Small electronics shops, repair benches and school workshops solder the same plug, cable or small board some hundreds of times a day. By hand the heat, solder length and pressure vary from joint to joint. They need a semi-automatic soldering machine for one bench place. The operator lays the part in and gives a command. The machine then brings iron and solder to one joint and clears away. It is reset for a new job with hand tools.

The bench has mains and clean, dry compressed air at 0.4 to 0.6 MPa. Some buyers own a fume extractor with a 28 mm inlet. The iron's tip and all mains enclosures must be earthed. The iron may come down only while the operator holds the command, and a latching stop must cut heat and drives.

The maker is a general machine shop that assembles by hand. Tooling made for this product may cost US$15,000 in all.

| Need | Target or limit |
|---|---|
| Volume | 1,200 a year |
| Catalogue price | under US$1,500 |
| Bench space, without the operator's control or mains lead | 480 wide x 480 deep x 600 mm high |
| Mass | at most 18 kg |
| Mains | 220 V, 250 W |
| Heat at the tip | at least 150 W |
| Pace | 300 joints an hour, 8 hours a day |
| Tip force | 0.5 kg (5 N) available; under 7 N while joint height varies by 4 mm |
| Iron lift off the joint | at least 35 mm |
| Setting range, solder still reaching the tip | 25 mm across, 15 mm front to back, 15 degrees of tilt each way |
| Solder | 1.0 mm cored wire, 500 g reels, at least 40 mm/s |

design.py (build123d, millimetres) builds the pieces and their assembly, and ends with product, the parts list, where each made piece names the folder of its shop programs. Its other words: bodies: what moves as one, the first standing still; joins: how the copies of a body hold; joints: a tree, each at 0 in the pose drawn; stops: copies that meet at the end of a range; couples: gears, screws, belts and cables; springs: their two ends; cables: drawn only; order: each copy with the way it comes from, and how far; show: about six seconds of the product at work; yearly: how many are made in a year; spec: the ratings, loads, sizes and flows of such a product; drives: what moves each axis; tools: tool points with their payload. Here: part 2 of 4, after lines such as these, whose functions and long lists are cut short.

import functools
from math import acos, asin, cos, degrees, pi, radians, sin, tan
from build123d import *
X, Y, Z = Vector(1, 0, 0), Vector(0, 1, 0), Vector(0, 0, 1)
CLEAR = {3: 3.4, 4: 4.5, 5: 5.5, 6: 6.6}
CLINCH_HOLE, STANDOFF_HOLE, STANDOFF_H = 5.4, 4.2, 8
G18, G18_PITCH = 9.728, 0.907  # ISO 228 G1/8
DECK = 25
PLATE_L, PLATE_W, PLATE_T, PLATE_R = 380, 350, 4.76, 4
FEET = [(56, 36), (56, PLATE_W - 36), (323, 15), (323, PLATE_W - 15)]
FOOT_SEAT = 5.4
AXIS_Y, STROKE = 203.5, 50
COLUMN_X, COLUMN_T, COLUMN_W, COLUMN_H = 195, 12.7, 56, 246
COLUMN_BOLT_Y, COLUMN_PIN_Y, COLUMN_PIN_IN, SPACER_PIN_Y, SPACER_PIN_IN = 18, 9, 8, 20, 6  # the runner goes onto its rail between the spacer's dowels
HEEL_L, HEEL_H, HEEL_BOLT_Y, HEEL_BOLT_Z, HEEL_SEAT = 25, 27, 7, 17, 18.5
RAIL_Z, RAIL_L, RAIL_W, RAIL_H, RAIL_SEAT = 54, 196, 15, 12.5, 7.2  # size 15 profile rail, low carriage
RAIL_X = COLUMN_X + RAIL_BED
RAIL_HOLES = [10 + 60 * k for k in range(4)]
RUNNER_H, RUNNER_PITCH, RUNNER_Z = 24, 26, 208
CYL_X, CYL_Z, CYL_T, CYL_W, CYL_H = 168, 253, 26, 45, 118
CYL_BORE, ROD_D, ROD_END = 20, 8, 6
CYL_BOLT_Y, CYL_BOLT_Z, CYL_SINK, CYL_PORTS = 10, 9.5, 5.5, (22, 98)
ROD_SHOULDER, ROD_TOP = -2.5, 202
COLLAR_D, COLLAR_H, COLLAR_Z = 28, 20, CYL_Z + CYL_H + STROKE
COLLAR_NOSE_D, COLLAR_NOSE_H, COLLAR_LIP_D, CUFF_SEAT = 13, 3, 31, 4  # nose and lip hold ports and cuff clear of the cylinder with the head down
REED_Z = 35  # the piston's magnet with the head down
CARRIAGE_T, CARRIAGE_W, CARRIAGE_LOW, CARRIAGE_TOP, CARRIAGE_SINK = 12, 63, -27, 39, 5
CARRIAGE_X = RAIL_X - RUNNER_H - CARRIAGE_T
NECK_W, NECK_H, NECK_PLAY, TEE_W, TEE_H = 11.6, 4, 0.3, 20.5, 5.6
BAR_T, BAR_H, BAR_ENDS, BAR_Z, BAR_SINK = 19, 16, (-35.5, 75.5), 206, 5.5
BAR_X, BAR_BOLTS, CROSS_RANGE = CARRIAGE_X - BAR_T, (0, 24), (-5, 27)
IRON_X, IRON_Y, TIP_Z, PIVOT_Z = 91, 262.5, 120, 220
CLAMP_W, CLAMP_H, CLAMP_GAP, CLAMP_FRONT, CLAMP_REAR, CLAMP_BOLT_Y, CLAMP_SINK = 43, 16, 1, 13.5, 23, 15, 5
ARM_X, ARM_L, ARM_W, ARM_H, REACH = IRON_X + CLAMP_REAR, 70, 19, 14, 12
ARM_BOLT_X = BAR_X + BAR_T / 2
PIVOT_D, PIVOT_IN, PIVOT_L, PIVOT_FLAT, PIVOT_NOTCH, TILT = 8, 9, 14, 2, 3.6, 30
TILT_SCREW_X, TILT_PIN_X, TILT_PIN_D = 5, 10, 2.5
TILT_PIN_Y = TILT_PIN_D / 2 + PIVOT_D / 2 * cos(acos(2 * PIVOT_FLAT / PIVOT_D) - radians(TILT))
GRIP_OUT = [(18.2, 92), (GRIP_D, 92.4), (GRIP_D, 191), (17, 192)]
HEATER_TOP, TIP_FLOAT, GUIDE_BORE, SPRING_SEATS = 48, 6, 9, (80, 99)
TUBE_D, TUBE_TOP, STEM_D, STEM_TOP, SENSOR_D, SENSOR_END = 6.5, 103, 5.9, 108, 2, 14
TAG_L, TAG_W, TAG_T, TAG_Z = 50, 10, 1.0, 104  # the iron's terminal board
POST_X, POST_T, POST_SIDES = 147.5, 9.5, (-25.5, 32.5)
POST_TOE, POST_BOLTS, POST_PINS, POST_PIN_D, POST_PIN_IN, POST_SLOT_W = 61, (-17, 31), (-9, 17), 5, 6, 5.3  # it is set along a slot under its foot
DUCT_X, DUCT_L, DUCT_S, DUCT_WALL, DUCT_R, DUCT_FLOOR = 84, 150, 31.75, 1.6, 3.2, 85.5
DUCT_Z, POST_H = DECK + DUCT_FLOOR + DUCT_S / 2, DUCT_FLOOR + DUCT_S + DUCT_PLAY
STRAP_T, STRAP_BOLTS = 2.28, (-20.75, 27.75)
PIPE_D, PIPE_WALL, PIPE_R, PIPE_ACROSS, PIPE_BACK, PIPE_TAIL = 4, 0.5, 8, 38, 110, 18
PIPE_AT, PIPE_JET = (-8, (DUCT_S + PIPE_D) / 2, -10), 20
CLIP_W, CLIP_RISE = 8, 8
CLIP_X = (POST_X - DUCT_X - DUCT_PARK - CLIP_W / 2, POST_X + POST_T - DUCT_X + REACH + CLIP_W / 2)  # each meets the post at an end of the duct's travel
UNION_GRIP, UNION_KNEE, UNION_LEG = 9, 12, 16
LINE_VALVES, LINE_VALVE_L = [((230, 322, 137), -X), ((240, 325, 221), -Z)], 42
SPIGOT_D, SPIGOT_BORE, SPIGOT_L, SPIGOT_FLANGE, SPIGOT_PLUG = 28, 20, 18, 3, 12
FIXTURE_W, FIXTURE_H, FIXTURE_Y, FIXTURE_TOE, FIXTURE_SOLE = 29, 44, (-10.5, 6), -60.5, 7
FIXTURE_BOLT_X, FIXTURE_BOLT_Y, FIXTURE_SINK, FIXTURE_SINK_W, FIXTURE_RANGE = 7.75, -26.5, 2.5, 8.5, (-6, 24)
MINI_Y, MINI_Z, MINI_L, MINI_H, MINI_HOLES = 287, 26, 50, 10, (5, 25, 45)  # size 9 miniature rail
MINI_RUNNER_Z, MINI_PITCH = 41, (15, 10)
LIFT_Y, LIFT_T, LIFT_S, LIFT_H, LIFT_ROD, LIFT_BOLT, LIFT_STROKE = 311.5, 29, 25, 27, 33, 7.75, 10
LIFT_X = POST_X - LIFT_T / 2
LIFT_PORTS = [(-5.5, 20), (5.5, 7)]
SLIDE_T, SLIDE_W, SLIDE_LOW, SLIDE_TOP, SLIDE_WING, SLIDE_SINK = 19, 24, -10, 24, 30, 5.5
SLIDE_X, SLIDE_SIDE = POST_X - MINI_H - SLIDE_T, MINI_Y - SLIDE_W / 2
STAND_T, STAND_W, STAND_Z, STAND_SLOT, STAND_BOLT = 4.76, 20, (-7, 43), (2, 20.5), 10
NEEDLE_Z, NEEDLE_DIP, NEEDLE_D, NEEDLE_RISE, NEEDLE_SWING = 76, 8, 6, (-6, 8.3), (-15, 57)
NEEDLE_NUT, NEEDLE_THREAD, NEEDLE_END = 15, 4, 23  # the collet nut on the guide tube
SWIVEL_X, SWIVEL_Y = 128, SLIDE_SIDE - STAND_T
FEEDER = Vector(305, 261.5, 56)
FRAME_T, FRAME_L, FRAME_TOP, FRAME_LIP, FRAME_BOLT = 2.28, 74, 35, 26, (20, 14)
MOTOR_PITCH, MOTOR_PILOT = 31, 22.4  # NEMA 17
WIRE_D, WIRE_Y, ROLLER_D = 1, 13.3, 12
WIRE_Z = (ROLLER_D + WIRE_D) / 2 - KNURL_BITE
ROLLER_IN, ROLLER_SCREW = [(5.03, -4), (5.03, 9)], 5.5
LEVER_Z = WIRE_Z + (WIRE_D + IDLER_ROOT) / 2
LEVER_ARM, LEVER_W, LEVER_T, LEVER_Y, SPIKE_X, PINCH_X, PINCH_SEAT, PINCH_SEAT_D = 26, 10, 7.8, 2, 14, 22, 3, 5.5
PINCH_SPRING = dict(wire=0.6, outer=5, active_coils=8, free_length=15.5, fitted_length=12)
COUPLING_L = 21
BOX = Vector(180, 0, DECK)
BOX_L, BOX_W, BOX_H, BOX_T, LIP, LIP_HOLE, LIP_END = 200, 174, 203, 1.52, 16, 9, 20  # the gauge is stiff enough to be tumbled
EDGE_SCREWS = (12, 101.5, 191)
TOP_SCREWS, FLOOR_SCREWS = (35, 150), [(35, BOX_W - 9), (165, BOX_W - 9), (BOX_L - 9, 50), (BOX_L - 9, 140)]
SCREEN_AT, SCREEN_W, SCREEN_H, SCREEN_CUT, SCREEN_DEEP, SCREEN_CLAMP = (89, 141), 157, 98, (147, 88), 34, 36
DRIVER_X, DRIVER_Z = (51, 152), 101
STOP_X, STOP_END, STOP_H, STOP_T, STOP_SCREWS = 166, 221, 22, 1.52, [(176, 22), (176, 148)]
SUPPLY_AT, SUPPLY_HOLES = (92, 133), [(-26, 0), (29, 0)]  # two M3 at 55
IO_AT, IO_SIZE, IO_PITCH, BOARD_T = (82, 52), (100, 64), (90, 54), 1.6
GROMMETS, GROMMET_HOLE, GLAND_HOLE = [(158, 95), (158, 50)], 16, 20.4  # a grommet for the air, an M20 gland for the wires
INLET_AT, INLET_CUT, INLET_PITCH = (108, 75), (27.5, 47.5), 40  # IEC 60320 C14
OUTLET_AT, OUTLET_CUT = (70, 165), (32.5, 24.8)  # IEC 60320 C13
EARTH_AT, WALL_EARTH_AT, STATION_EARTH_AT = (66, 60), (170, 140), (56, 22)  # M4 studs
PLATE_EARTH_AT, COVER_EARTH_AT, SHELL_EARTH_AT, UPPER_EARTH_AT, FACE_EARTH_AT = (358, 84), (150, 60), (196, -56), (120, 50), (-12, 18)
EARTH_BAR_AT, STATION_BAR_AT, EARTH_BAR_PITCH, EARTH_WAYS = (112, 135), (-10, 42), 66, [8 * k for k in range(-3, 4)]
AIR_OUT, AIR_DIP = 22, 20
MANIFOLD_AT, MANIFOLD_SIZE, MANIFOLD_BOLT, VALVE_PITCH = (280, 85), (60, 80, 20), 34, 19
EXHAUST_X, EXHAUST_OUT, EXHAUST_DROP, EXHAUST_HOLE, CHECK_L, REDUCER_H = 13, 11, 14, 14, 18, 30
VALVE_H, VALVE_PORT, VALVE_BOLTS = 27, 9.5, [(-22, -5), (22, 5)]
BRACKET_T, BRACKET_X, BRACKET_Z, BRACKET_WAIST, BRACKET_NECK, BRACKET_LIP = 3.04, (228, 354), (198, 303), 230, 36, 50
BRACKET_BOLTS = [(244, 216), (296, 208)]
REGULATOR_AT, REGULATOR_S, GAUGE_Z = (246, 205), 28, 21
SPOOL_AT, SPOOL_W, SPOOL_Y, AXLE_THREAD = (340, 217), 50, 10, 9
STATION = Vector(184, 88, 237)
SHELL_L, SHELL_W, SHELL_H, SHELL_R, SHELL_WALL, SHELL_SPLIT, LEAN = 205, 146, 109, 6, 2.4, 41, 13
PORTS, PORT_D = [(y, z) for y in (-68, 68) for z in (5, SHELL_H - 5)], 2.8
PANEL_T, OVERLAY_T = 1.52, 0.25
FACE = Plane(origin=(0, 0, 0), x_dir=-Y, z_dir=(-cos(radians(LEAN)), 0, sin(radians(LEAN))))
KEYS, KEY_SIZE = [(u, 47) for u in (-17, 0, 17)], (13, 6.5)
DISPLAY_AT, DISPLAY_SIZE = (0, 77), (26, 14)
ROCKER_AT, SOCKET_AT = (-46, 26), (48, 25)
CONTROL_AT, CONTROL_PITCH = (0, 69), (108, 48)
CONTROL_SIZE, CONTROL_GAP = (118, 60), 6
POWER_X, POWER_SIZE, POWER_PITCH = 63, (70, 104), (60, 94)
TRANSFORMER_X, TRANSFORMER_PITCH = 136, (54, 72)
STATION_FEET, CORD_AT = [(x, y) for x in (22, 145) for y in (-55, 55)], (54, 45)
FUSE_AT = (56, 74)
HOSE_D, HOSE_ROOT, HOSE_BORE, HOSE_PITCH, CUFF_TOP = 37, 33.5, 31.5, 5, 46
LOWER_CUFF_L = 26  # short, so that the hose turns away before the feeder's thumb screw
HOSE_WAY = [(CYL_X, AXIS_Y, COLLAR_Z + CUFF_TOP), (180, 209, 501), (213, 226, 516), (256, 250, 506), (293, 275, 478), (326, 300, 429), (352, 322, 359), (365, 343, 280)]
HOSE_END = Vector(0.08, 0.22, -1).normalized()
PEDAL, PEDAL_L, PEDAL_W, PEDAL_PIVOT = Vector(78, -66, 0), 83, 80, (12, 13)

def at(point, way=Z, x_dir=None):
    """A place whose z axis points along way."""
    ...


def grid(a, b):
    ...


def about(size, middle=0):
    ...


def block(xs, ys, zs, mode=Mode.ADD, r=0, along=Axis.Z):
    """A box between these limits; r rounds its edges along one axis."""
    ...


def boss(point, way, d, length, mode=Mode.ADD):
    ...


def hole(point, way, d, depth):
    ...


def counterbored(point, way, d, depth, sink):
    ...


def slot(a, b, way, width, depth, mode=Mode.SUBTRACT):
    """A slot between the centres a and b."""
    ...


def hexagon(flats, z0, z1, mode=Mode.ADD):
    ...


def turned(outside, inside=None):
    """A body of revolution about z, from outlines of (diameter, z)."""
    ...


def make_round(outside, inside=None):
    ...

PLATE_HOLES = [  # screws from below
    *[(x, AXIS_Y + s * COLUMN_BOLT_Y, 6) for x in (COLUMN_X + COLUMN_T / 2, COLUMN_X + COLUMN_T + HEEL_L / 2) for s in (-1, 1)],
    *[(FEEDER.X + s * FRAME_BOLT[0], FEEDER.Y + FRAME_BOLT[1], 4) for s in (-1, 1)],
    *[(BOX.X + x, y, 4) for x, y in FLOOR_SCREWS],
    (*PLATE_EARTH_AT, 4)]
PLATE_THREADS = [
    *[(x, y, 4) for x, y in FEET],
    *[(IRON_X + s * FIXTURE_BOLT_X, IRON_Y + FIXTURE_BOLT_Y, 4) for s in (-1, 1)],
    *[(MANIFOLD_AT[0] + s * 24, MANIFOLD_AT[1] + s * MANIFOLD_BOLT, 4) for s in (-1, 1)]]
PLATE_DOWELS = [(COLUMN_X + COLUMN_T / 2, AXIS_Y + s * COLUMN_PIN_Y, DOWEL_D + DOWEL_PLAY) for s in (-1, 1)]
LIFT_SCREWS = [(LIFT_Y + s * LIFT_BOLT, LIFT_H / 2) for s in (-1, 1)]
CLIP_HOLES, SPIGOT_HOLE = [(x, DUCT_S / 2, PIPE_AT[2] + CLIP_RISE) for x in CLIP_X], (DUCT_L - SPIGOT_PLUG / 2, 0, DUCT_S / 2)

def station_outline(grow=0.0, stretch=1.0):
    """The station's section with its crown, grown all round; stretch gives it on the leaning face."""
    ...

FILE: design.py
def make_face_plate(overlay=False):
    stretch = 1 / cos(radians(LEAN))
    with BuildPart() as plate:
        with BuildSketch():
            add(station_outline(-0.4, stretch))
            with Locations([(y, z * stretch - 0.2) for y, z in PORTS]):
                Circle(2.2, mode=Mode.SUBTRACT)
            with Locations(KEYS):
                SlotOverall(KEY_SIZE[0] + 0.6, KEY_SIZE[1] + 0.6, mode=Mode.SUBTRACT)
            with Locations(DISPLAY_AT):
                Rectangle(DISPLAY_SIZE[0] + 0.6, DISPLAY_SIZE[1] + 0.6, mode=Mode.SUBTRACT)
            with Locations(ROCKER_AT):
                Rectangle(*((21.4, 15.4) if overlay else (19.2, 12.9)), mode=Mode.SUBTRACT)
            with Locations(SOCKET_AT):
                Circle(8.2, mode=Mode.SUBTRACT)  # GX16
            with Locations(CONTROL_AT), Locations(grid(*CONTROL_PITCH)):
                Circle(3.2 if overlay else CLEAR[3] / 2, mode=Mode.SUBTRACT)
            if not overlay:
                with Locations(FACE_EARTH_AT):
                    Circle(2, mode=Mode.SUBTRACT)  # a flush earth stud under the overlay
        extrude(amount=OVERLAY_T if overlay else PANEL_T, dir=Z)
    return plate.part


def make_overlay():
    return make_face_plate(overlay=True)


def make_back_plate():
    with BuildPart() as plate:
        with BuildSketch():
            add(station_outline())
            with Locations(PORTS):
                Circle(1.9, mode=Mode.SUBTRACT)
            with Locations(CORD_AT, FUSE_AT):
                Circle(6.2, mode=Mode.SUBTRACT)
            with Locations(STATION_EARTH_AT, *[(y, STATION_BAR_AT[1]) for y in about(EARTH_BAR_PITCH, STATION_BAR_AT[0])]):
                Circle(CLEAR[4] / 2, mode=Mode.SUBTRACT)
            with Locations((0, 78)), GridLocations(8, 0, 11, 1):
                SlotOverall(36, 3, rotation=90, mode=Mode.SUBTRACT)
        extrude(amount=PANEL_T, dir=Z)
    return plate.part


# ---------------------------------------------------------------- standard parts

@functools.cache
def make_standard(name):
    """A screw, nut, washer, pin or clinch part, by the name of its standard."""
    kind, size = name.split()
    d, length = ([float(v) for v in size.lstrip("M").split("x")] + [0])[:2]
    shank = [(0.78 * d, -length), (d, 0.12 * d - length), (d, 0)]
    with BuildPart() as part:
        if kind == "ISO4762":
            head, key = {3: (5.5, 2.5), 4: (7, 3), 5: (8.5, 4), 6: (10, 5)}[d]
            turned(shank + [(head, 0), (head, 0.9 * d), (0.9 * head, d)])
            hexagon(key, 0.45 * d, d, Mode.SUBTRACT)
        elif kind == "ISO7380":
            turned(shank + [(1.9 * d, 0), (1.9 * d, 0.08 * d), (1.72 * d, 0.22 * d), (0.9 * d, 0.55 * d)])
            hexagon({3: 2, 4: 2.5}[d], 0.22 * d, d, Mode.SUBTRACT)
        elif kind in ("ISO7045", "TAPPING"):
            head, high = {3: (5.6, 2.4), 3.5: (6.6, 2.9), 4: (8, 3.1)}[d]
            point = [(0.2 * d, -length), (d, 0.8 * d - length), (d, 0)]
            turned((point if kind == "TAPPING" else shank) + [(head, 0), (head, 0.45 * high), (0.85 * head, 0.8 * high), (0.58 * head, high)])
            for a, b in ((d, 0.22 * d), (0.22 * d, d)):
                block(about(a), about(b), (0.42 * high, high), Mode.SUBTRACT)
        elif kind == "ISO4017":
            turned(shank)
            hexagon({5: 8}[d], 0, 0.7 * d)
        elif kind == "ISO4026":
            turned(shank)
            hexagon(d / 2, -d / 2, 0, Mode.SUBTRACT)
        elif kind in ("ISO4032", "ISO4035", "ISO10511"):
            flats, high = {3: (5.5, 2.4), 4: (7, 3.2), 5: (8, 4.7), 8: (13, 4)}[d]
            hexagon(flats, 0, high)
            if kind == "ISO10511":
                turned([(0.94 * flats, high), (0.8 * flats, {4: 5, 5: 6.2}[d])])
            Hole(d / 2)
        elif kind == "ISO7089":
            bore, outside, high = {4: (4.3, 9, 0.8), 5: (5.3, 10, 1)}[d]
            boss((0, 0, 0), Z, outside, high)
            Hole(bore / 2)
        elif kind == "ISO2338":
            turned([(0.8 * d, 0), (d, 0.1 * d), (d, length - 0.1 * d), (0.8 * d, length)])
        elif kind == "CLINCH":
            turned([(CLINCH_HOLE, -0.9), (CLINCH_HOLE, 0), (7.9, 0), (7.9, 2)], [(d, -0.9), (d, 2)])
        elif kind == "STUD":
            turned([(d, 0), (d, length - 0.12 * d), (0.78 * d, length)])
        elif kind == "STANDOFF":
            turned([(STANDOFF_HOLE, 0), (STANDOFF_HOLE, length)], [(d, 0), (d, length)])
        elif kind == "FOOT":
            turned([(0.84 * d, -length), (d, 0)])
        elif kind == "BALL":
            Sphere(d / 2)
    return part.part


def make_nut(flats, d, high):
    with BuildPart() as nut:
        hexagon(flats, 0, high)
        Hole(d / 2)
    return nut.part


# ---------------------------------------------------------------- bought units

def make_foot():
    high = DECK - PLATE_T
    return make_round([(24, -high), (27, 2 - high), (30, 0)], [(10, -high), (10, -FOOT_SEAT), (CLEAR[4], -FOOT_SEAT), (CLEAR[4], 0)])


def make_rail(width, high, length, holes, d, seat):
    """Its underside lies on x = 0, and it runs up z."""
    with BuildPart() as rail:
        block((-high, 0), about(width), (0, length))
        for y in about(width):
            hole((-0.7 * high, y, 0), Z, 0.2 * high, length)
        for z in holes:
            hole((0, 0, z), -X, d + 0.5, high)
            hole((-seat, 0, z), -X, 1.5 * d + 1.5, high)
    return rail.part


def make_runner(rail, size, gap, pitch, d, deep):
    width, high, length = size
    with BuildPart() as runner:
        block((-high, -gap), about(width), about(length))
        block((-rail[1] - 0.05, 0), about(rail[0] + 0.1), about(length), Mode.SUBTRACT)
        for y in about(rail[0]):
            boss((-0.7 * rail[1], y, -length / 2), Z, 0.2 * rail[1] - 0.1, length)
        for y, z in grid(*pitch):
            hole((-high, y, z), X, d, deep)
    return runner.part


def make_runner_seals():
    with BuildPart() as seals:
        for z in about(49):
            block((0.5 - RUNNER_H, -4.5), about(33), about(8, z))
        block((-4.5, -3.5), about(33), about(57))
        block((-RAIL_H - 0.05, 0), about(RAIL_W + 0.1), about(57), Mode.SUBTRACT)
    return seals.part


def make_head_cylinder():
    with BuildPart() as body:
        block(about(CYL_T), about(CYL_W), (0, CYL_H))
        chamfer(body.edges().filter_by(Axis.Z), 1)
        for s, low in ((-1, 0), (1, CYL_BOLT_Z + 9)):
            for y in (-16, 16):  # sensor grooves
                block(about(2, s * CYL_T / 2), about(3, y), (low, CYL_H), Mode.SUBTRACT)
                block(about(3.4, s * (CYL_T / 2 - 2.5)), about(4.4, y), (low, CYL_H), Mode.SUBTRACT)
        for y in (-5, 5):
            block(about(1.2, -CYL_T / 2), about(1.2, y), (0, CYL_H), Mode.SUBTRACT)
        with BuildSketch(Plane.XY.offset(CYL_H - 9)) as seam:
            Rectangle(CYL_T + 1, CYL_W + 1)
            Rectangle(CYL_T - 0.6, CYL_W - 0.6, mode=Mode.SUBTRACT)
        extrude(amount=0.5, mode=Mode.SUBTRACT)
        hole((0, 0, 0), Z, ROD_D + 0.1, CYL_H)
        for s in (-1, 1):
            counterbored((-CYL_T / 2, s * CYL_BOLT_Y, CYL_BOLT_Z), X, 5, CYL_T, CYL_SINK)
            for x, d in ((-5.5, 4.5), (7, 8)):
                hole((x, s * CYL_W / 2, CYL_BOLT_Z), Y * -s, d, 5)
        for z in CYL_PORTS:
            hole((0, CYL_W / 2, z), -Y, 5, 6)
    return body.part


def make_head_rod():
    return make_round([(ROD_END, ROD_SHOULDER - 10), (ROD_END, ROD_SHOULDER), (ROD_D, ROD_SHOULDER), (ROD_D, ROD_TOP - 1), (ROD_D - 2, ROD_TOP)])


def make_floating_joint():
    roof = RUNNER_Z + CARRIAGE_TOP - NECK_H - CYL_Z - ROD_SHOULDER
    with BuildPart() as joint:
        groove = roof + NECK_H + NECK_PLAY
        turned([(15, roof - 5), (16, roof - 4.5), (16, roof - 0.5), (15, roof), (11, roof), (11, groove), (13, groove), (13.8, groove + 0.4), (13.8, 0)])
        hexagon(14, groove + 0.4, 0)
        hole((0, 0, 0), -Z, ROD_END, 20)
    return joint.part


def make_reed_switch():
    with BuildPart() as switch:
        block((-3.2, 0), about(4.2), about(22))
        hole((0, 0, 8), -X, 2.5, 3.2)
    return switch.part


def make_throttle():
    with BuildPart() as throttle:
        turned([(5, -4), (5, 3), (10, 3), (10, 14), (3, 14), (3, 20), (7, 20), (7, 22), (3, 22), (3, 26), (6, 26), (6, 30)])
        hexagon(8, 0, 3)
        hexagon(8, 14, 17)
        boss((0, 0, 8.5), X, 9, 18)
        boss((18, 0, 8.5), X, 7.5, 3)
        hole((21, 0, 8.5), -X, 4.1, 10)
    return throttle.part


def make_lift_cylinder():
    with BuildPart() as body:
        block(about(LIFT_T), about(LIFT_S), (0, LIFT_H))
        chamfer(body.edges().filter_by(Axis.Z), 1.5)
        for y in (-4, 4):
            block(about(1.6, -LIFT_T / 2), about(1.2, y), (0, LIFT_H), Mode.SUBTRACT)
        hole((0, 0, 4), Z, 12.1, 6 + LIFT_STROKE)
        hole((0, 0, 4), Z, 6.1, LIFT_H)
        for s in (-1, 1):
            hole((LIFT_T / 2, s * LIFT_BOLT, LIFT_H / 2), -X, 4, 8)
            hole((s * LIFT_BOLT, -s * LIFT_BOLT, LIFT_H), -Z, 6.5, 3.5)
        for x, z in LIFT_PORTS:
            hole((x, LIFT_S / 2, z), -Y, 5, 5)
    return body.part


def make_lift_rod():
    with BuildPart() as rod:
        turned([(12, 4), (12, 10), (6, 10), (6, LIFT_ROD)])
        hole((0, 0, LIFT_ROD), -Z, 3, 6)
    return rod.part


def make_needle():
    collet = NEEDLE_NUT + NEEDLE_THREAD
    return make_round([(2, -33), (2, -19), (NEEDLE_D, -14), (NEEDLE_D, NEEDLE_NUT), (5, NEEDLE_NUT), (5, collet)], [(1.3, -33), (1.3, 8), (4, 10.5), (4, collet)])


def make_needle_nut():
    collet = NEEDLE_NUT + NEEDLE_THREAD
    return make_round([(8, NEEDLE_NUT), (8, NEEDLE_END - 1), (6.5, NEEDLE_END)], [(5, NEEDLE_NUT), (5, collet), (4, collet), (4, NEEDLE_END)])


def make_tip():
    return make_round([(1.2, 0), (5.94, 12), (5.94, 22), (9.6, 22), (9.6, 24.5), (6, 24.5), (6, 46)], [(0, 0), (0, SENSOR_END), (SENSOR_D + 0.1, SENSOR_END), (SENSOR_D + 0.1, 46)])


def make_heater():
    """Its earthed steel sheath bears on the tip's collar, the harder the more the work pushes; its thermocouple is sprung into the tip's bore."""
    with BuildPart() as heater:
        turned([(10, 24.5), (10, HEATER_TOP)], [(6.04, 24.5), (6.04, 46.5), (0, 46.5), (0, HEATER_TOP)])
        boss((0, 0, SENSOR_END), Z, SENSOR_D, HEATER_TOP - SENSOR_END)
    return heater.part


def make_heater_tube():
    """Welded to the sheath, and thin to keep the heat down there; its bush runs in the barrel and carries the spring."""
    bush, seat = GUIDE_BORE - 0.05, SPRING_SEATS[0]
    return make_round([(TUBE_D, HEATER_TOP), (TUBE_D, 68), (bush, 69), (bush, seat - 0.3), (bush - 0.6, seat), (TUBE_D, seat), (TUBE_D, TUBE_TOP)], [(STEM_D, HEATER_TOP), (STEM_D, TUBE_TOP)])


def make_ceramic_stem():
    with BuildPart() as stem:
        turned([(STEM_D, TUBE_TOP - 10), (STEM_D, STEM_TOP)])
        block(about(TAG_T), about(TAG_W), (TAG_Z, STEM_TOP), Mode.SUBTRACT)
    return stem.part


def make_pipe_union():
    with BuildPart() as union:
        turned([(9, 0), (9, UNION_KNEE + 3.5), (7, UNION_KNEE + 5)])
        boss((0, 0, UNION_KNEE), X, 8.5, UNION_LEG)
        hole((0, 0, 0), Z, PIPE_D - 0.1, UNION_GRIP)
        hole((UNION_LEG, 0, UNION_KNEE), -X, PIPE_D + 0.1, UNION_GRIP)
        for way in (X, -Z):
            hole((0, 0, UNION_KNEE), way, 2.5, UNION_LEG)
    return union.part


def make_line_valve():
    low, high = about(LINE_VALVE_L)
    with BuildPart() as valve:
        turned([(9, low), (9, low + 3), (11, low + 3), (11, high - 3), (9, high - 3), (9, high)])
        block(about(10), (-7.5, 7.5), about(20), r=2, along=Axis.X)
        for y, d, length in ((0, 9.5, 14), (14, 7, 3), (17, 3, 5), (22, 7, 5)):
            boss((0, y, 0), Y, d, length)
        Hole(2.05)
    return valve.part


def make_gland(d, flats, high, bore):
    with BuildPart() as gland:
        hexagon(flats, 0, 3)
        turned([(d, -6), (d, 0), (flats - 0.5, 0), (flats - 0.5, high - 1.5), (flats - 3, high)])
        Hole(bore / 2)
    return gland.part


def make_iron_gland():
    """Its two screws clamp the lead."""
    with BuildPart() as gland:
        turned([(10, -6), (10, 0), (15, 0), (15, 2), (7, 2), (6.5, 5)], [(5.1, -6), (5.1, 5)])
        for x, y in grid(7.6, 7.6)[1:3]:
            boss((x, y, 2), Z, 3.6, 2.6)
            block(about(3.6, x), about(0.6, y), (3.8, 4.6), Mode.SUBTRACT)
    return gland.part


def make_pipe_clip():
    with BuildPart() as clip:
        ends = [(-CLIP_W / 2, y, 0) for y in (0, -PIPE_D)]
        slot(*ends, X, PIPE_D + 1.6, CLIP_W, Mode.ADD)
        block(about(CLIP_W), (-2, -1.2), (0, CLIP_RISE + 4))
        slot(*ends, X, PIPE_D, CLIP_W)
        block(about(CLIP_W), (-8, -PIPE_D / 2), about(8), Mode.SUBTRACT)
        hole((0, -2, CLIP_RISE), Y, CLEAR[3], 2)
    return clip.part


def make_motor():
    with BuildPart() as motor:
        block(about(42.3), about(42.3), (-40, 0))
        chamfer(motor.edges().filter_by(Axis.Z), 4.5)
        boss((0, 0, 0), Z, 22, 2)
        block((21, 27), about(16), (-39, -30))  # keyed socket
        hole((0, 0, 2), -Z, 5.1, 36)
        for x, y in grid(MOTOR_PITCH, MOTOR_PITCH):
            hole((x, y, 0), -Z, 3, 4.5)
    return motor.part


def make_motor_shaft():
    with BuildPart() as shaft:
        turned([(5, -33), (5, 23.6), (4.2, 24)])
        block((2, 3), about(5), (9, 24), Mode.SUBTRACT)
    return shaft.part


def make_shoulder_screw():
    with BuildPart() as screw:
        turned([(3.2, -8), (4, -7.5), (4, 0), (4.98, 0), (4.98, 10.1), (8.5, 10.1), (8.5, 13.6)])
        hexagon(2.5, 11.5, 13.6, Mode.SUBTRACT)
    return screw.part


def make_wire_sensor():
    with BuildPart() as sensor:
        block(about(18), about(18), (0, 22), r=2)
        hole((0, 0, 0), Z, 8, 9)
        Hole(1)
        add(Solid.make_cone(1, 3, 3.5, Plane.XY.offset(18.5)), mode=Mode.SUBTRACT)
    return sensor.part


def make_guide_nut():
    """It holds the outlet guide in the frame, and its collet grips the guide tube."""
    with BuildPart() as nut:
        hexagon(12, 0, 8)
        turned([(11, 8), (11, COUPLING_L - 3), (7, COUPLING_L - 3), (7, COUPLING_L - 1.5), (10, COUPLING_L - 1.5), (10, COUPLING_L)])
        hole((0, 0, 0), Z, 8, 8)
        Hole(2)
    return nut.part


def make_spool():
    return make_round([(55, 0), (55, 2), (44, 2), (44, SPOOL_W - 2), (55, SPOOL_W - 2), (55, SPOOL_W)], [(8.4, 0), (8.4, SPOOL_W)])


def make_spool_collar():
    with BuildPart() as collar:
        turned([(16, 0), (16, 8)], [(8.05, 0), (8.05, 8)])
        hole((0, 0, 4), X, 4, 8)
    return collar.part


def make_regulator():
    with BuildPart() as regulator:
        block(about(REGULATOR_S), about(REGULATOR_S), (0, 36), r=3)
        turned([(16, -32), (18.5, -30), (18.5, -12), (20, -12), (20, 0)])
        for way in (-X, Y, -Y):
            hole(way * REGULATOR_S / 2 + Z * GAUGE_Z, -way, G18, 8)
    return regulator.part


def make_gauge():
    with BuildPart() as gauge:
        turned([(G18, -6), (G18, 12), (20, 12), (21, 13), (21, 24), (18, 24), (18, 23)], [(0, -6), (0, 23)])
        hexagon(11, 0, 8)
        block((-2, 7), about(0.8), (23, 23.5))
    return gauge.part


def make_elbow():
    with BuildPart() as elbow:
        turned([(G18, -6), (G18, 0), (11.5, 0), (11.5, 19), (9, 20.5)])
        hexagon(12, 0, 5)
        boss((0, 0, 14), X, 11, 20)
        hole((20, 0, 14), -X, 6.1, 12)
    return elbow.part


def make_fitting():
    with BuildPart() as fitting:
        turned([(G18, -6), (G18, 0), (9.5, 0), (9.5, 12), (7.5, 12), (7.5, 14)])
        hexagon(10, 0, 7)
        Hole(2.05)
    return fitting.part


def make_head_regulator():
    with BuildPart() as regulator:
        turned([(G18, -6), (G18, 0), (12, 0), (12, REDUCER_H - 8), (9.5, REDUCER_H - 6), (9.5, REDUCER_H - 2), (7.5, REDUCER_H - 2), (7.5, REDUCER_H)])
        hexagon(13, 0, 5)
        boss((0, 0, 14), Y, 9, 9)
        boss((0, 9, 14), Y, 4, 3)  # its locked setting screw
        Hole(2.05)
    return regulator.part


def make_check_valve():
    with BuildPart() as valve:
        turned([(G18, -6), (G18, 0)])
        hexagon(13, 0, CHECK_L)
        hole((0, 0, CHECK_L), -Z, G18, 8)
    return valve.part


def make_exhaust_elbow():
    with BuildPart() as elbow:
        turned([(G18, -6), (G18, 0), (12, 0), (12, EXHAUST_OUT)])
        block(about(13), about(13), about(13, EXHAUST_OUT), r=2, along=Axis.X)
        boss((0, 0, EXHAUST_OUT), X, 12.8, EXHAUST_DROP)
        hole((EXHAUST_DROP, 0, EXHAUST_OUT), -X, G18, 8)
    return elbow.part


def make_port_plug(high):
    """A blanking plug, or with its sintered cone a silencer."""
    with BuildPart() as plug:
        turned([(G18, -6), (G18, 0), (10.5, 0), (10.5, 3), (8, high)])
        hexagon(11, 0, 3)
    return plug.part


def make_bulkhead():
    with BuildPart() as elbow:
        turned([(14, -14), (14, 0), (13, 0), (13, AIR_OUT + 5), (10, AIR_OUT + 7)])
        hexagon(17, 0, 5)
        boss((0, 0, AIR_OUT), X, 12, 20)
        hole((20, 0, AIR_OUT), -X, 6, 12)
        hole((0, 0, -14), Z, 6.1, 12)
    return elbow.part


def make_hand_valve():
    with BuildPart() as valve:
        turned([(6, -12), (6, 1), (13, 1), (15, 3), (15, 31), (12, 33)])
        boss((0, 0, 25), X, 14, 24)
        boss((24, 0, 25), X, 11, 2)
        boss((26, 0, 25), X, 14, 2)
        boss((0, 0, 12), X, 5, 12)
        block((12, 15), about(14), about(4, 12))
        hole((28, 0, 25), -X, 6.1, 12)
    return valve.part


MANIFOLD_PORTS = [((0, -MANIFOLD_SIZE[1] / 2, 10), -Y), *[((x, MANIFOLD_SIZE[1] / 2, 10), Y) for x in (-EXHAUST_X, EXHAUST_X)]]
VALVE_ROW = [k * VALVE_PITCH for k in (-1, 0, 1)]


def make_manifold():
    length, width, high = MANIFOLD_SIZE
    with BuildPart() as manifold:
        block(about(length), about(width), (0, high))
        for s in (-1, 1):
            hole((s * 24, s * MANIFOLD_BOLT, 0), Z, CLEAR[4], high)
        for point, way in MANIFOLD_PORTS:
            hole(point, -way, G18, 8)
        for row in VALVE_ROW:
            for x, y in VALVE_BOLTS:
                hole((x, row + y, high), -Z, 3, 10)
    return manifold.part


def make_valve():
    with BuildPart() as valve:
        block(about(60), about(18), (0, VALVE_H))
        for x in (-VALVE_PORT, VALVE_PORT):
            hole((x, 0, VALVE_H), -Z, G18, 8)
        for x, y in VALVE_BOLTS:
            hole((x, y, 0), Z, 3.3, VALVE_H)
    return valve.part


def make_valve_coil():
    with BuildPart() as coil:
        block((-42, -30), about(18), (1, 26))
        block((-68, -42), about(17), (1, 27), r=2, along=Axis.X)
        block((-63, -47), about(16), (27, 48), r=2)  # form C plug
    return coil.part


def make_controller():
    with BuildPart() as unit:
        block(about(SCREEN_W), about(SCREEN_H), (0, 5), r=3)
        chamfer(unit.faces().sort_by(Axis.Z)[-1].edges(), 1.2)
        block(about(SCREEN_W - 9), about(SCREEN_H - 9), (4.2, 5), Mode.SUBTRACT)
        block(about(SCREEN_CUT[0] - 1), about(SCREEN_CUT[1] - 1), (-SCREEN_DEEP, 0), r=2)
        block(about(90), (-26, -16), (-SCREEN_DEEP - 9, -SCREEN_DEEP))  # plug-in terminals
        for y in about(2 * SCREEN_CLAMP):
            hole((0, y, -SCREEN_DEEP), Z, 3, 8)
    return unit.part


def make_screen(mask):
    with BuildPart() as screen:
        if mask:
            block(about(SCREEN_W - 9), about(SCREEN_H - 9), (4.2, 4.7))
        block(about(108), about(60), (4.2, 4.7), Mode.SUBTRACT if mask else Mode.ADD)
    return screen.part


def make_panel_clamp():
    with BuildPart() as clamp:
        block((-5, 12), about(16), (0, 2))
        block((9, 12), about(16), (BOX_T - SCREEN_DEEP, 0))
        hole((0, 0, 0), Z, CLEAR[3], 2)
    return clamp.part


def make_supply():
    with BuildPart() as supply:
        block(about(99), about(82), (0, 30))
        block((34, 50), about(80), (6, 30), Mode.SUBTRACT)
        block((36, 48), about(50), (6, 19))
        for k in range(-2, 3):
            boss((42, 9.5 * k, 19), Z, 6, 2)
        for k in range(8):
            slot((-40 + 9 * k, -28, 30), (-40 + 9 * k, 28, 30), -Z, 3, 1)
        for x, y in SUPPLY_HOLES:
            hole((x, y, 0), Z, 3, 4)
    return supply.part


def make_driver():
    pitch = DRIVER_X[1] - DRIVER_X[0]
    with BuildPart() as driver:
        block(about(pitch + 9), about(58), (0, 8))
        for k in range(-4, 5):
            block(about(6, 9.5 * k), about(58), (0, 5), Mode.SUBTRACT)
        block(about(92), about(58), (8, 30), r=2)
        block(about(70), (29, 38), (12, 25))  # plug-in terminals
        for x in about(pitch):
            hole((x, 0, 0), Z, 4, 8)
    return driver.part


def make_inlet():
    with BuildPart() as inlet:
        block(about(31), about(51.5), (0, 3), r=2)
        slot(*[(x, 0, 0) for x in about(INLET_PITCH)], Z, 10, 3, Mode.ADD)
        block(about(27.2), about(47.2), (-24, 0), r=2)
        block(about(24), about(16, -13.5), (-14, 3), Mode.SUBTRACT, 3)
        block(about(19), about(12, 14), (3, 6))
        block(about(22), about(7, 0.3), (3, 3.6))
        for x, y in ((-7, -15), (0, -11), (7, -15)):
            block(about(2, x), about(4, y), (-14, -1))
            block(about(0.8, x), about(4.8, y), (-32, -24))
        for x in about(INLET_PITCH):
            hole((x, 0, 0), Z, CLEAR[3], 3)
    return inlet.part


def barbs(width, panel):
    """The two catches of a snap-in part, behind a panel of this thickness."""
    for s in (-1, 1):
        with BuildSketch(Plane.XZ) as barb:
            Polygon(*[(s * (width / 2 + x), -panel - z) for x, z in ((-0.5, 0), (0.5, 0), (0, 3), (-0.5, 3))][::-s], align=None)
        extrude(barb.sketch, 3, both=True)


def make_outlet():
    with BuildPart() as outlet:
        block(about(35), about(27.5), (0, 2.5), r=2)
        block(about(OUTLET_CUT[0] - 0.2), about(OUTLET_CUT[1] - 0.2), (-22, 0), r=2)
        barbs(OUTLET_CUT[0] - 0.2, BOX_T)
        block(about(26), about(18), (-14, 2.5), Mode.SUBTRACT, 3)
        for x in (-7, 0, 7):
            block(about(0.8, x), about(4.8), (-30, -22))
    return outlet.part


def make_mains_plug():
    with BuildPart() as plug:
        block(about(26.06), about(18.06), (-14, 2.5), r=3)
        block(about(29), about(22), (2.5, 32), r=4)
        boss((0, 0, 26), Y, 10, 24)
    return plug.part


def make_fuse_holder():
    return make_round([(4, -34), (4, -29), (11, -29), (11, -10), (12, -10), (12, 0), (15, 0), (15, 2.5), (12, 2.5), (11.5, 9)])


def make_stop_button():
    return make_round([(22, -42), (22, 0), (29, 0), (29, 8), (20, 8), (20, 16), (40, 18), (40, 25), (30, 30)])


def make_socket(d):
    """A GX panel socket; z = 0 is the panel's back."""
    return make_round([(d, -6.5), (d, -2), (d + 3, -2), (d + 3, 0), (d, 0), (d, 9.5)], [(0, -6.5), (0, 1), (d - 2.4, 1), (d - 2.4, 9.5)])


def make_plug(d, length, cable):
    with BuildPart() as plug:
        turned([(d + 3, 4.5), (d + 3, 13), (d + 1, 13), (d + 1, length - 12), (d - 2, length - 6), (d - 2, length)], [(d, 4.5), (d, 9.5), (0, 9.5), (0, length)])
        boss((0, 0, 1), Z, d - 2.7, 9)
        block(about(d + 2), about(5), (length - 6, length - 1))  # cable clamp
        hole((0, 0, length), -Z, cable + 0.1, 8)
    return plug.part


def make_rocker():
    with BuildPart() as switch:
        block(about(21), about(15), (0, 2))
        block(about(19), about(12.7), (-11, 0))
        barbs(19, PANEL_T)
        with BuildSketch(Plane.XZ):
            Polygon((-8.3, 2), (8.3, 2), (8.3, 5), (0, 3.1), (-8.3, 3.1), align=None)
        extrude(amount=5, both=True)
        for x in (-3.5, 3.5):
            block(about(0.8, x), about(4.8), (-17, -11))
    return switch.part

def make_ring_terminal():
    with BuildPart() as tag:
        boss((0, 0, 0), Z, 8, 0.8)
        block((0, 14), about(4), (0, 0.8))
        block((8, 16), about(5), (0, 4))
        Hole(2.15)
    return tag.part


def make_earth_bar():
    with BuildPart() as bar:
        block(about(EARTH_BAR_PITCH + 10), about(8), (0, 9))
        for x in EARTH_WAYS:
            hole((x, -4, 4), Y, 3, 8)
            boss((x, 0, 9), Z, 4, 2)
            boss((x, 0, 11), Z, 6, 2.5)
            block(about(1, x), about(6), (12.3, 13.5), Mode.SUBTRACT)
        for x in about(EARTH_BAR_PITCH):
            hole((x, 0, 0), Z, 4, 9)
    return bar.part


def make_grommet():
    return make_round([(19, -2.5), (21, 0), (GROMMET_HOLE, 0), (GROMMET_HOLE, BOX_T), (18, BOX_T), (15, BOX_T + 2.5)], [(11.5, -2.5), (11.5, BOX_T + 2.5)])


def make_transformer():
    with BuildPart() as transformer:
        block(about(66), about(86), (0, 4))
        block(about(40), about(86), (4, 76))
        block(about(72), about(56), (18, 62), r=8)
        for x, y in grid(*TRANSFORMER_PITCH):
            hole((x, y, 0), Z, 4, 4)
    return transformer.part


def make_key():
    with BuildPart() as key:
        block(about(6), about(6), (0, 3.5))
        boss((0, 0, 3.5), Z, 3.5, 2)
        slot(*[(x, 0, 5.5) for x in about(KEY_SIZE[0] - KEY_SIZE[1])], Z, KEY_SIZE[1], 6.5, Mode.ADD)
        fillet(key.faces().sort_by(Axis.Z)[-1].edges(), 1.5)
    return key.part


def make_display():
    with BuildPart() as display:
        block(about(DISPLAY_SIZE[0]), about(DISPLAY_SIZE[1]), (0, 7.5))
        for x in (-8, 0, 8):  # seven segments to a digit
            for y in (-4.5, 0, 4.5):
                block(about(3.4, x), about(0.9, y), (7.3, 7.5), Mode.SUBTRACT)
            for u, y in grid(4.6, 4.5):
                block(about(0.9, x + u), about(3.4, y), (7.3, 7.5), Mode.SUBTRACT)
    return display.part


def make_hose():
    way = Edge.make_spline([Vector(p) for p in HOSE_WAY], [Z, HOSE_END], scale=False)
    count, across, outside, inside = 2 * round(way.length / HOSE_PITCH), Y, [], []
    for k in range(count + 1):
        along = way.tangent_at(k / count)
        across = (across - along * across.dot(along)).normalized()
        plane = Plane(origin=way.position_at(k / count), x_dir=across, z_dir=along)
        outside.append(Edge.make_circle((HOSE_D if k % 2 else HOSE_ROOT) / 2, plane))
        if k % 2 == 0:
            inside.append(Edge.make_circle(HOSE_BORE / 2, plane))
    walls = [Face.make_surface_from_curves(a, b) for rings in (outside, inside) for a, b in zip(rings, rings[1:])]
    return Solid(Shell(walls + [Face(Wire(outside[k]), [Wire(inside[k])]) for k in (0, -1)])).fix()


def make_upper_cuff():
    """The extractor port: it fits an extractor's 28 mm inlet. Without an extractor it sits on the stop collar, and vents through the collar's ports."""
    return make_round([(COLLAR_LIP_D, CUFF_SEAT), (33, 17), (36, 19), (36.5, 23), (41, 23.5), (41, 25.5), (39.6, 26.2), (41, 27), (41, 37), (39.8, 37.6), (40.6, 38.4), (38, CUFF_TOP)],
                      [(COLLAR_D, CUFF_SEAT), (0.94 * COLLAR_D, CUFF_SEAT + 2), (0.94 * COLLAR_D, 22), (HOSE_BORE, 26), (HOSE_BORE, CUFF_TOP)])


def make_lower_cuff():
    return make_round([(HOSE_D, 0), (40, 1), (40, LOWER_CUFF_L)], [(HOSE_BORE, 0), (0.94 * SPIGOT_D, 4), (0.94 * SPIGOT_D, LOWER_CUFF_L - 2), (SPIGOT_D, LOWER_CUFF_L)])


def make_pedal_base():
    with BuildPart() as base:
        block((0, PEDAL_L), about(PEDAL_W), (0, 4), r=5)
        block((5, PEDAL_L - 6), about(PEDAL_W - 5), (4, 17), r=3)
        hole((PEDAL_PIVOT[0], -PEDAL_W / 2, PEDAL_PIVOT[1]), Y, 3, PEDAL_W)
        hole((PEDAL_L - 6, 0, 8), -X, 6.2, 10)
    return base.part


def make_pedal_rivet():
    half = [(3, PEDAL_W / 2 + 0.2), (6, PEDAL_W / 2 + 0.2), (6, PEDAL_W / 2 + 0.9), (4.6, PEDAL_W / 2 + 1.7), (2.4, PEDAL_W / 2 + 2.1)]
    return make_round([(d, -z) for d, z in half[::-1]] + half)


def make_pedal_tread():
    top = [(0, 22), (44, 36), (PEDAL_L, 35)]
    with BuildPart() as tread:
        with BuildSketch(Plane.XZ):
            Polygon((0, 6), (36, 7), (PEDAL_L, 12), *top[::-1], align=None)
        extrude(amount=PEDAL_W / 2, both=True)
        block((0, PEDAL_L), about(PEDAL_W), (0, 40), Mode.INTERSECT, 5)
        fillet([e for e in tread.edges() if e.bounding_box().min.Z > 20 and abs(e.center().X - top[1][0]) > 1], 2)
        with BuildSketch(Plane.XZ):
            Polygon((2.5, 0), (PEDAL_L - 2.5, 0), (PEDAL_L - 2.5, 32), (44, 33), (2.5, 20), align=None)
        extrude(amount=PEDAL_W / 2 - 2.2, both=True, mode=Mode.SUBTRACT)
        for (x0, z0), (x1, z1) in zip(top, top[1:]):  # ribbed tread
            along = Vector(x1 - x0, 0, z1 - z0).normalized()
            for k in range(-5, 6):
                slot(Vector(x0, 6.2 * k, z0) + along * 5, Vector(x1, 6.2 * k, z1) - along * 5, Y.cross(along), 2, 0.7)
        hole((PEDAL_PIVOT[0], -PEDAL_W / 2, PEDAL_PIVOT[1]), Y, 3.2, PEDAL_W)
        hole((PEDAL_L, 0, 15), -X, 9, 3)
    return tread.part


def make_outer_ring():
    """Of a 623 ball bearing, with its balls and shields."""
    return make_round([(10, 0), (10, 4)], [(8, 0), (8, 0.3), (5.3, 0.3), (5.3, 3.7), (8, 3.7), (8, 4)])


# ---------------------------------------------------------------- where the copies stand

ON_BOX, ON_FEEDER, ON_STATION = Pos(BOX), Pos(FEEDER), Pos(STATION)
ON_FACE = ON_STATION * FACE.location
ON_IRON, ON_CYLINDER, ON_DUCT = Pos(IRON_X, IRON_Y, TIP_Z), Pos(CYL_X, AXIS_Y, CYL_Z), Pos(DUCT_X, IRON_Y, DUCT_Z)
ON_LIFT, ON_MANIFOLD, ON_REGULATOR = Pos(LIFT_X, LIFT_Y, DECK), Pos(*MANIFOLD_AT, DECK), Pos(*REGULATOR_AT, BRACKET_Z[1])
ON_SCREEN = ON_BOX * at((0, *SCREEN_AT), -X, -Y)
ON_VALVES = [ON_MANIFOLD * Pos(0, y, MANIFOLD_SIZE[2]) for y in VALVE_ROW]
VALVE_OUTLETS = [valve * Pos(x, 0, VALVE_H) for valve in ON_VALVES for x in (-VALVE_PORT, VALVE_PORT)]
NEEDLE_WAY = Vector(cos(radians(NEEDLE_DIP)), 0, sin(radians(NEEDLE_DIP)))
AIR_WAY = Vector(0, -cos(radians(AIR_DIP)), -sin(radians(AIR_DIP)))
FACE_FRONT, CONTROL_TOP, UNDERSIDE = PANEL_T + OVERLAY_T, -CONTROL_GAP, DECK - PLATE_T


def on_rear(spot, out=0.0, way=X, x_dir=Y):
    return ON_BOX * at((BOX_L + out, *spot), way, x_dir)


def on_left(x, z, out=0.0, way=Y):
    return ON_BOX * at((x, BOX_W + out, z), way, X)


def on_feeder(x, y, z, way=Y, x_dir=None):
    return ON_FEEDER * at((x, y, z), way, x_dir)


def on_axle(y):
    return at((SPOOL_AT[0], BOX_W + BRACKET_T + y, SPOOL_AT[1]), Y, Z)


def from_below(holes):
    return [at((x, y, UNDERSIDE), -Z) for x, y, _ in holes]


IO_HOLES = [(IO_AT[0] + x, IO_AT[1] + z) for x, z in grid(*IO_PITCH)]
CONTROL_HOLES = [(CONTROL_AT[0] + u, CONTROL_AT[1] + v) for u, v in grid(*CONTROL_PITCH)]
POWER_HOLES = [(POWER_X + x, y) for x, y in grid(*POWER_PITCH)]
REED_PLACES = [ON_CYLINDER * Pos(CYL_T / 2 - 0.8, y, z) for y, z in ((-16, REED_Z), (16, REED_Z + STROKE))]
EARTH_STUDS = [on_rear(EARTH_AT, -BOX_T, -X, Z), on_left(*WALL_EARTH_AT, -BOX_T, -Y) * Rot(0, 0, 90), ON_STATION * at((SHELL_L, *STATION_EARTH_AT), -X, -Y),
               at((*PLATE_EARTH_AT, DECK), Z, -Y), ON_BOX * at((*COVER_EARTH_AT, BOX_H - BOX_T), -Z, X), ON_STATION * at((*SHELL_EARTH_AT, SHELL_WALL), Z, Y),
               ON_STATION * at((UPPER_EARTH_AT[0], SHELL_W / 2 - SHELL_WALL, UPPER_EARTH_AT[1]), -Y, X), ON_FACE * at((*FACE_EARTH_AT, 0), -Z, X)]
EARTH_BARS = [on_rear(EARTH_BAR_AT, -BOX_T, -X), ON_STATION * at((SHELL_L, *STATION_BAR_AT), -X, Y)]
AIR_INLET, *EXHAUSTS = (ON_MANIFOLD * at(*port, x_dir) for port, x_dir in zip(MANIFOLD_PORTS, (X, -Z, -Z)))
ON_NEEDLE = at((SWIVEL_X, IRON_Y, NEEDLE_Z), NEEDLE_WAY)
CLAMP_PLACES = [ON_SCREEN * at((0, s * SCREEN_CLAMP, -SCREEN_DEEP), -Z, Y * s) for s in (-1, 1)]

PLACES = {
    "Base plate": [Pos(0, 0, UNDERSIDE)],
    "Foot": [Pos(x, y, UNDERSIDE) for x, y in FEET],
    "Foot screw": [at((x, y, UNDERSIDE - FOOT_SEAT), -Z) for x, y in FEET],
    "Column": [Pos(COLUMN_X, AXIS_Y, DECK)],
    "Column dowel": [*[at((x, y, DECK + COLUMN_PIN_IN), -Z) for x, y, _ in PLATE_DOWELS],
                     *[at((COLUMN_X + SPACER_PIN_IN, AXIS_Y + s * SPACER_PIN_Y, CYL_Z + CYL_BOLT_Z), -X) for s in (-1, 1)]],
    "Foot block": [Pos(COLUMN_X + COLUMN_T, AXIS_Y, DECK)],
    "Column screw": from_below(PLATE_HOLES[:4]),
    "Foot block screw": [at((COLUMN_X + COLUMN_T + HEEL_SEAT, AXIS_Y + s * HEEL_BOLT_Y, DECK + HEEL_BOLT_Z), X) for s in (-1, 1)],
    "Head rail": [Pos(RAIL_X, AXIS_Y, RAIL_Z)],
    "Head runner": [Pos(RAIL_X, AXIS_Y, RUNNER_Z)],
    "Runner seal": [Pos(RAIL_X, AXIS_Y, RUNNER_Z)],
    "Rail screw": [at((RAIL_X - RAIL_SEAT, AXIS_Y, RAIL_Z + z), -X) for z in RAIL_HOLES],
    "Carriage plate": [Pos(CARRIAGE_X, AXIS_Y, RUNNER_Z)],
    "Carriage screw": [at((CARRIAGE_X + CARRIAGE_SINK, AXIS_Y + y, RUNNER_Z + z), -X) for y, z in grid(RUNNER_PITCH, RUNNER_PITCH)],
    "Cylinder spacer": [ON_CYLINDER * Pos(CYL_T / 2, 0, CYL_BOLT_Z)],
    "Head cylinder": [ON_CYLINDER],
    "Head rod": [ON_CYLINDER],
    "Floating joint": [ON_CYLINDER * Pos(0, 0, ROD_SHOULDER)],
    "Cylinder screw": [ON_CYLINDER * at((CYL_SINK - CYL_T / 2, s * CYL_BOLT_Y, CYL_BOLT_Z), -X) for s in (-1, 1)],
    "Reed switch": REED_PLACES,
    "Reed switch screw": [place * at((-0.4, 0, 8), X) for place in REED_PLACES],
    "Throttle": [*[ON_CYLINDER * at((0, CYL_W / 2, z), Y, out) for z, out in zip(CYL_PORTS, (Z, X))], *[ON_LIFT * at((x, LIFT_S / 2, z), Y, X) for x, z in LIFT_PORTS]],
    "Stop collar": [Pos(CYL_X, AXIS_Y, COLLAR_Z)],
    "Collar nut": [Pos(CYL_X, AXIS_Y, COLLAR_Z + COLLAR_H)],
    "Cross bar": [Pos(BAR_X, AXIS_Y, BAR_Z)],
    "Bar screw": [at((BAR_X + BAR_SINK, AXIS_Y + y, BAR_Z), -X) for y in BAR_BOLTS],
    "Arm": [Pos(ARM_X, IRON_Y, PIVOT_Z)],
    "Arm washer": [Pos(ARM_BOLT_X, IRON_Y, PIVOT_Z + ARM_H / 2)],
    "Arm screw": [Pos(ARM_BOLT_X, IRON_Y, PIVOT_Z + ARM_H / 2 + 1)],
    "Tilt screw": [at((ARM_X + TILT_SCREW_X, IRON_Y - PIVOT_D / 2 + 0.02 - 5, PIVOT_Z), -Y)],
    "Tilt stop pin": [Pos(ARM_X + TILT_PIN_X, IRON_Y + TILT_PIN_Y, PIVOT_Z - ARM_H / 2)],
    "Pivot pin": [at((ARM_X, IRON_Y, PIVOT_Z), X, Y)],
    "Clamp body": [Pos(IRON_X, IRON_Y, PIVOT_Z)],
    "Clamp cap": [Pos(IRON_X, IRON_Y, PIVOT_Z)],
    "Clamp screw": [at((IRON_X - CLAMP_FRONT + CLAMP_SINK, IRON_Y + s * CLAMP_BOLT_Y, PIVOT_Z), -X) for s in (-1, 1)],
    **{name: [ON_IRON] for name in ("Iron grip", "Iron nut", "Iron sleeve", "Tip", "Heater", "Heater tube", "Ceramic stem")},
    "Iron barrel": [ON_IRON * Rot(0, 0, 180)],
    "Earth spring": [ON_IRON * Pos(0, 0, SPRING_SEATS[0])],
    "Terminal board": [ON_IRON * at((-TAG_T / 2, 0, TAG_Z + TAG_L / 2), X, Z)],
    "Iron gland": [ON_IRON * Pos(0, 0, GRIP_OUT[-1][1])],
    "Post": [Pos(POST_X, IRON_Y, DECK)],
    "Post dowel": [at((POST_X + POST_T / 2, IRON_Y + y, DECK + POST_PIN_IN), -Z) for y in POST_PINS],
    "Post washer": [at((POST_X + POST_T / 2, IRON_Y + y, UNDERSIDE), -Z) for y in POST_BOLTS],
    "Post screw": [at((POST_X + POST_T / 2, IRON_Y + y, UNDERSIDE - 1), -Z) for y in POST_BOLTS],
    "Fume duct": [ON_DUCT],
    "Duct strap": [Pos(POST_X + POST_T / 2, IRON_Y, DECK + POST_H)],
    "Duct screw": [at((POST_X + POST_T / 2, IRON_Y + DUCT_S / 2 + 16, DUCT_Z), Y)],
    "Strap screw": [Pos(POST_X + POST_T / 2, IRON_Y + y, DECK + POST_H + STRAP_T) for y in STRAP_BOLTS],
    "Hose spigot": [ON_DUCT * at((DUCT_L, 0, 0), X, Z)],
    "Spigot screw": [ON_DUCT * Pos(SPIGOT_HOLE)],
    "Blow pipe": [ON_DUCT * Pos(PIPE_AT)],
    "Pipe ball": [ON_DUCT * Pos(PIPE_AT) * Pos(0, 0.3 - PIPE_ACROSS, 0)],
    "Pipe clip": [ON_DUCT * Pos(x, *PIPE_AT[1:]) for x in CLIP_X],
    "Clip screw": [ON_DUCT * at(Vector(point) + Y * 0.8, Y) for point in CLIP_HOLES],
    "Pipe union": [ON_DUCT * Pos(PIPE_AT) * at((PIPE_BACK, PIPE_TAIL - UNION_GRIP, 0), Y, X)],
    "Line valve": [at(point, way, Y.cross(way)) for point, way in LINE_VALVES],
    "Fixture": [Pos(IRON_X, IRON_Y, DECK)],
    "Fixture screw": [Pos(IRON_X + s * FIXTURE_BOLT_X, IRON_Y + FIXTURE_BOLT_Y, DECK + FIXTURE_SOLE - FIXTURE_SINK) for s in (-1, 1)],
    "Nozzle rail": [Pos(POST_X, MINI_Y, MINI_Z)],
    "Nozzle runner": [Pos(POST_X, MINI_Y, MINI_RUNNER_Z)],
    "Nozzle rail screw": [at((POST_X - 3, MINI_Y, MINI_Z + z), -X) for z in MINI_HOLES],
    "Nozzle slide": [Pos(SLIDE_X, MINI_Y, MINI_RUNNER_Z)],
    "Slide screw": [at((SLIDE_X + SLIDE_SINK, MINI_Y + y, MINI_RUNNER_Z + z), -X) for y, z in grid(*MINI_PITCH)],
    "Nozzle cylinder": [ON_LIFT],
    "Nozzle rod": [ON_LIFT],
    "Nozzle cylinder screw": [at((POST_X + POST_T, y, DECK + z), X) for y, z in LIFT_SCREWS],
    "Rod screw": [Pos(LIFT_X, LIFT_Y, MINI_RUNNER_Z + SLIDE_TOP)],
    "Needle plate": [at((SWIVEL_X, SLIDE_SIDE, MINI_RUNNER_Z), -Y, X)],
    "Needle plate washer": [at((SWIVEL_X, SWIVEL_Y, MINI_RUNNER_Z + STAND_BOLT), -Y)],
    "Needle plate screw": [at((SWIVEL_X, SWIVEL_Y - 0.8, MINI_RUNNER_Z + STAND_BOLT), -Y)],
    "Needle swivel": [at((SWIVEL_X, SWIVEL_Y, NEEDLE_Z), Y, NEEDLE_WAY)],
    "Swivel nut": [at((SWIVEL_X, SLIDE_SIDE, NEEDLE_Z), Y)],
    "Needle": [ON_NEEDLE],
    "Needle nut": [ON_NEEDLE],
    "Needle screw": [at((SWIVEL_X, IRON_Y - NEEDLE_D / 2 - 6, NEEDLE_Z), -Y)],
    "Feeder frame": [ON_FEEDER],
    "Feeder nut": [Pos(x, y, DECK + FRAME_T) for x, y, _ in PLATE_HOLES[4:6]],
    "Feeder screw": from_below(PLATE_HOLES[4:6]),
    "Feed motor": [on_feeder(0, -FRAME_T, 0, Y, X)],
    "Feed motor shaft": [on_feeder(0, -FRAME_T, 0, Y, Z)],
    "Motor screw": [on_feeder(x, 0, z) for x, z in grid(MOTOR_PITCH, MOTOR_PITCH)],
    "Drive roller": [on_feeder(0, WIRE_Y, 0, Y, Z)],
    "Roller screw": [on_feeder(0, WIRE_Y + ROLLER_SCREW, ROLLER_D / 2, Z)],
    "Pinch lever": [ON_FEEDER * Pos(0, LEVER_Y, LEVER_Z)],
    "Lever spacer": [on_feeder(-LEVER_ARM, 0, LEVER_Z)],
    "Lever screw": [on_feeder(-LEVER_ARM, 0, LEVER_Z)],
    "Lever nut": [on_feeder(-LEVER_ARM, -FRAME_T, LEVER_Z, -Y, Z)],
    "Release pin": [on_feeder(SPIKE_X, LEVER_Y, LEVER_Z)],
    "Idler shim": [on_feeder(0, LEVER_Y + LEVER_T, LEVER_Z)],
    "Idler inner ring": [on_feeder(0, WIRE_Y - 2, LEVER_Z)],
    "Idler outer ring": [on_feeder(0, WIRE_Y - 2, LEVER_Z)],
    "Idler roller": [on_feeder(0, WIRE_Y, LEVER_Z)],
    "Idler screw": [on_feeder(0, WIRE_Y + 2, LEVER_Z)],
    "Pinch spring": [on_feeder(PINCH_X, LEVER_Y + LEVER_T / 2, LEVER_Z + PINCH_SEAT, Z)],
    "Pressure screw": [on_feeder(PINCH_X, LEVER_Y + LEVER_T / 2, LEVER_Z + PINCH_SEAT + PINCH_SPRING["fitted_length"], Z)],
    "Pressure nut": [on_feeder(PINCH_X, LEVER_Y + LEVER_T / 2, FRAME_TOP, Z, X)],
    "Wire guide": [on_feeder(s * (FRAME_L / 2 - FRAME_T), WIRE_Y, WIRE_Z, X * s) for s in (-1, 1)],
    "Guide nut": [on_feeder(-FRAME_L / 2, WIRE_Y, WIRE_Z, -X)],
    "Wire sensor": [on_feeder(FRAME_L / 2, WIRE_Y, WIRE_Z, X, Y)],
    "Solder wire": [on_feeder(-30, WIRE_Y, WIRE_Z, X)],
    "Manifold": [ON_MANIFOLD],
    "Manifold screw": [Pos(x, y, DECK + MANIFOLD_SIZE[2]) for x, y, _ in PLATE_THREADS[6:]],
    "Valve": ON_VALVES,
    "Valve coil": ON_VALVES,
    "Valve screw": [valve * Pos(x, y, VALVE_H) for valve in ON_VALVES for x, y in VALVE_BOLTS],
    "Port plug": VALVE_OUTLETS[:1],
    "Valve fitting": VALVE_OUTLETS[1:4],
    "Head regulator": VALVE_OUTLETS[4:],
    "Exhaust elbow": EXHAUSTS,
    "Silencer": [port * at((EXHAUST_DROP, 0, EXHAUST_OUT), X) for port in EXHAUSTS],
    "Check valve": [AIR_INLET],
    "Elbow": [AIR_INLET * Pos(0, 0, CHECK_L), *[ON_REGULATOR * at((0, s * REGULATOR_S / 2, GAUGE_Z), Y * s, X) for s in (-1, 1)]],
    "Box body": [ON_BOX],
    "Rear panel": [ON_BOX * Pos(BOX_L, 0, 0)],
    "Box cover": [ON_BOX],
    "Body nut": [*[ON_BOX * at((LIP_HOLE, 2 * BOX_T, z), Y) for z in EDGE_SCREWS], *[ON_BOX * at((x, BOX_W - LIP_HOLE, BOX_H - 2 * BOX_T), -Z) for x in TOP_SCREWS],
                 *[ON_BOX * Pos(x, y, BOX_T) for x, y in FLOOR_SCREWS[:2]], *[at((x, BOX_W - BOX_T, z), -Y) for x, z in BRACKET_BOLTS]],
    "Panel nut": [*[on_rear((y, z), -LIP_HOLE, way, X) for y, way in ((2 * BOX_T, Y), (BOX_W - 2 * BOX_T, -Y)) for z in EDGE_SCREWS], *[ON_BOX * Pos(x, y, BOX_T) for x, y in FLOOR_SCREWS[2:]]],
    "Cover nut": [ON_BOX * at((x, y, BOX_H - BOX_T), -Z) for x, y in STOP_SCREWS],
    "Box screw": from_below(PLATE_HOLES[6:10]),
    "Panel screw": [on_left(BOX_L - LIP_HOLE, z) for z in EDGE_SCREWS],
    "Cover screw": [*[ON_BOX * at((x, 0, z), -Y) for x in (LIP_HOLE, BOX_L - LIP_HOLE) for z in EDGE_SCREWS], *[ON_BOX * Pos(x, BOX_W - LIP_HOLE, BOX_H) for x in TOP_SCREWS]],
    **{name: [ON_SCREEN] for name in ("Controller", "Controller mask", "Controller screen")},
    "Panel clamp": CLAMP_PLACES,
    "Panel clamp screw": [place * Pos(0, 0, 2) for place in CLAMP_PLACES],
    "Power supply": [on_left(*SUPPLY_AT, -BOX_T, -Y)],
    "Supply screw": [on_left(SUPPLY_AT[0] + x, SUPPLY_AT[1] + z) for x, z in SUPPLY_HOLES],
    "Interface standoff": [on_left(x, z, 0, -Y) for x, z in IO_HOLES],
    "Interface board": [on_left(*IO_AT, -STANDOFF_H, -Y)],
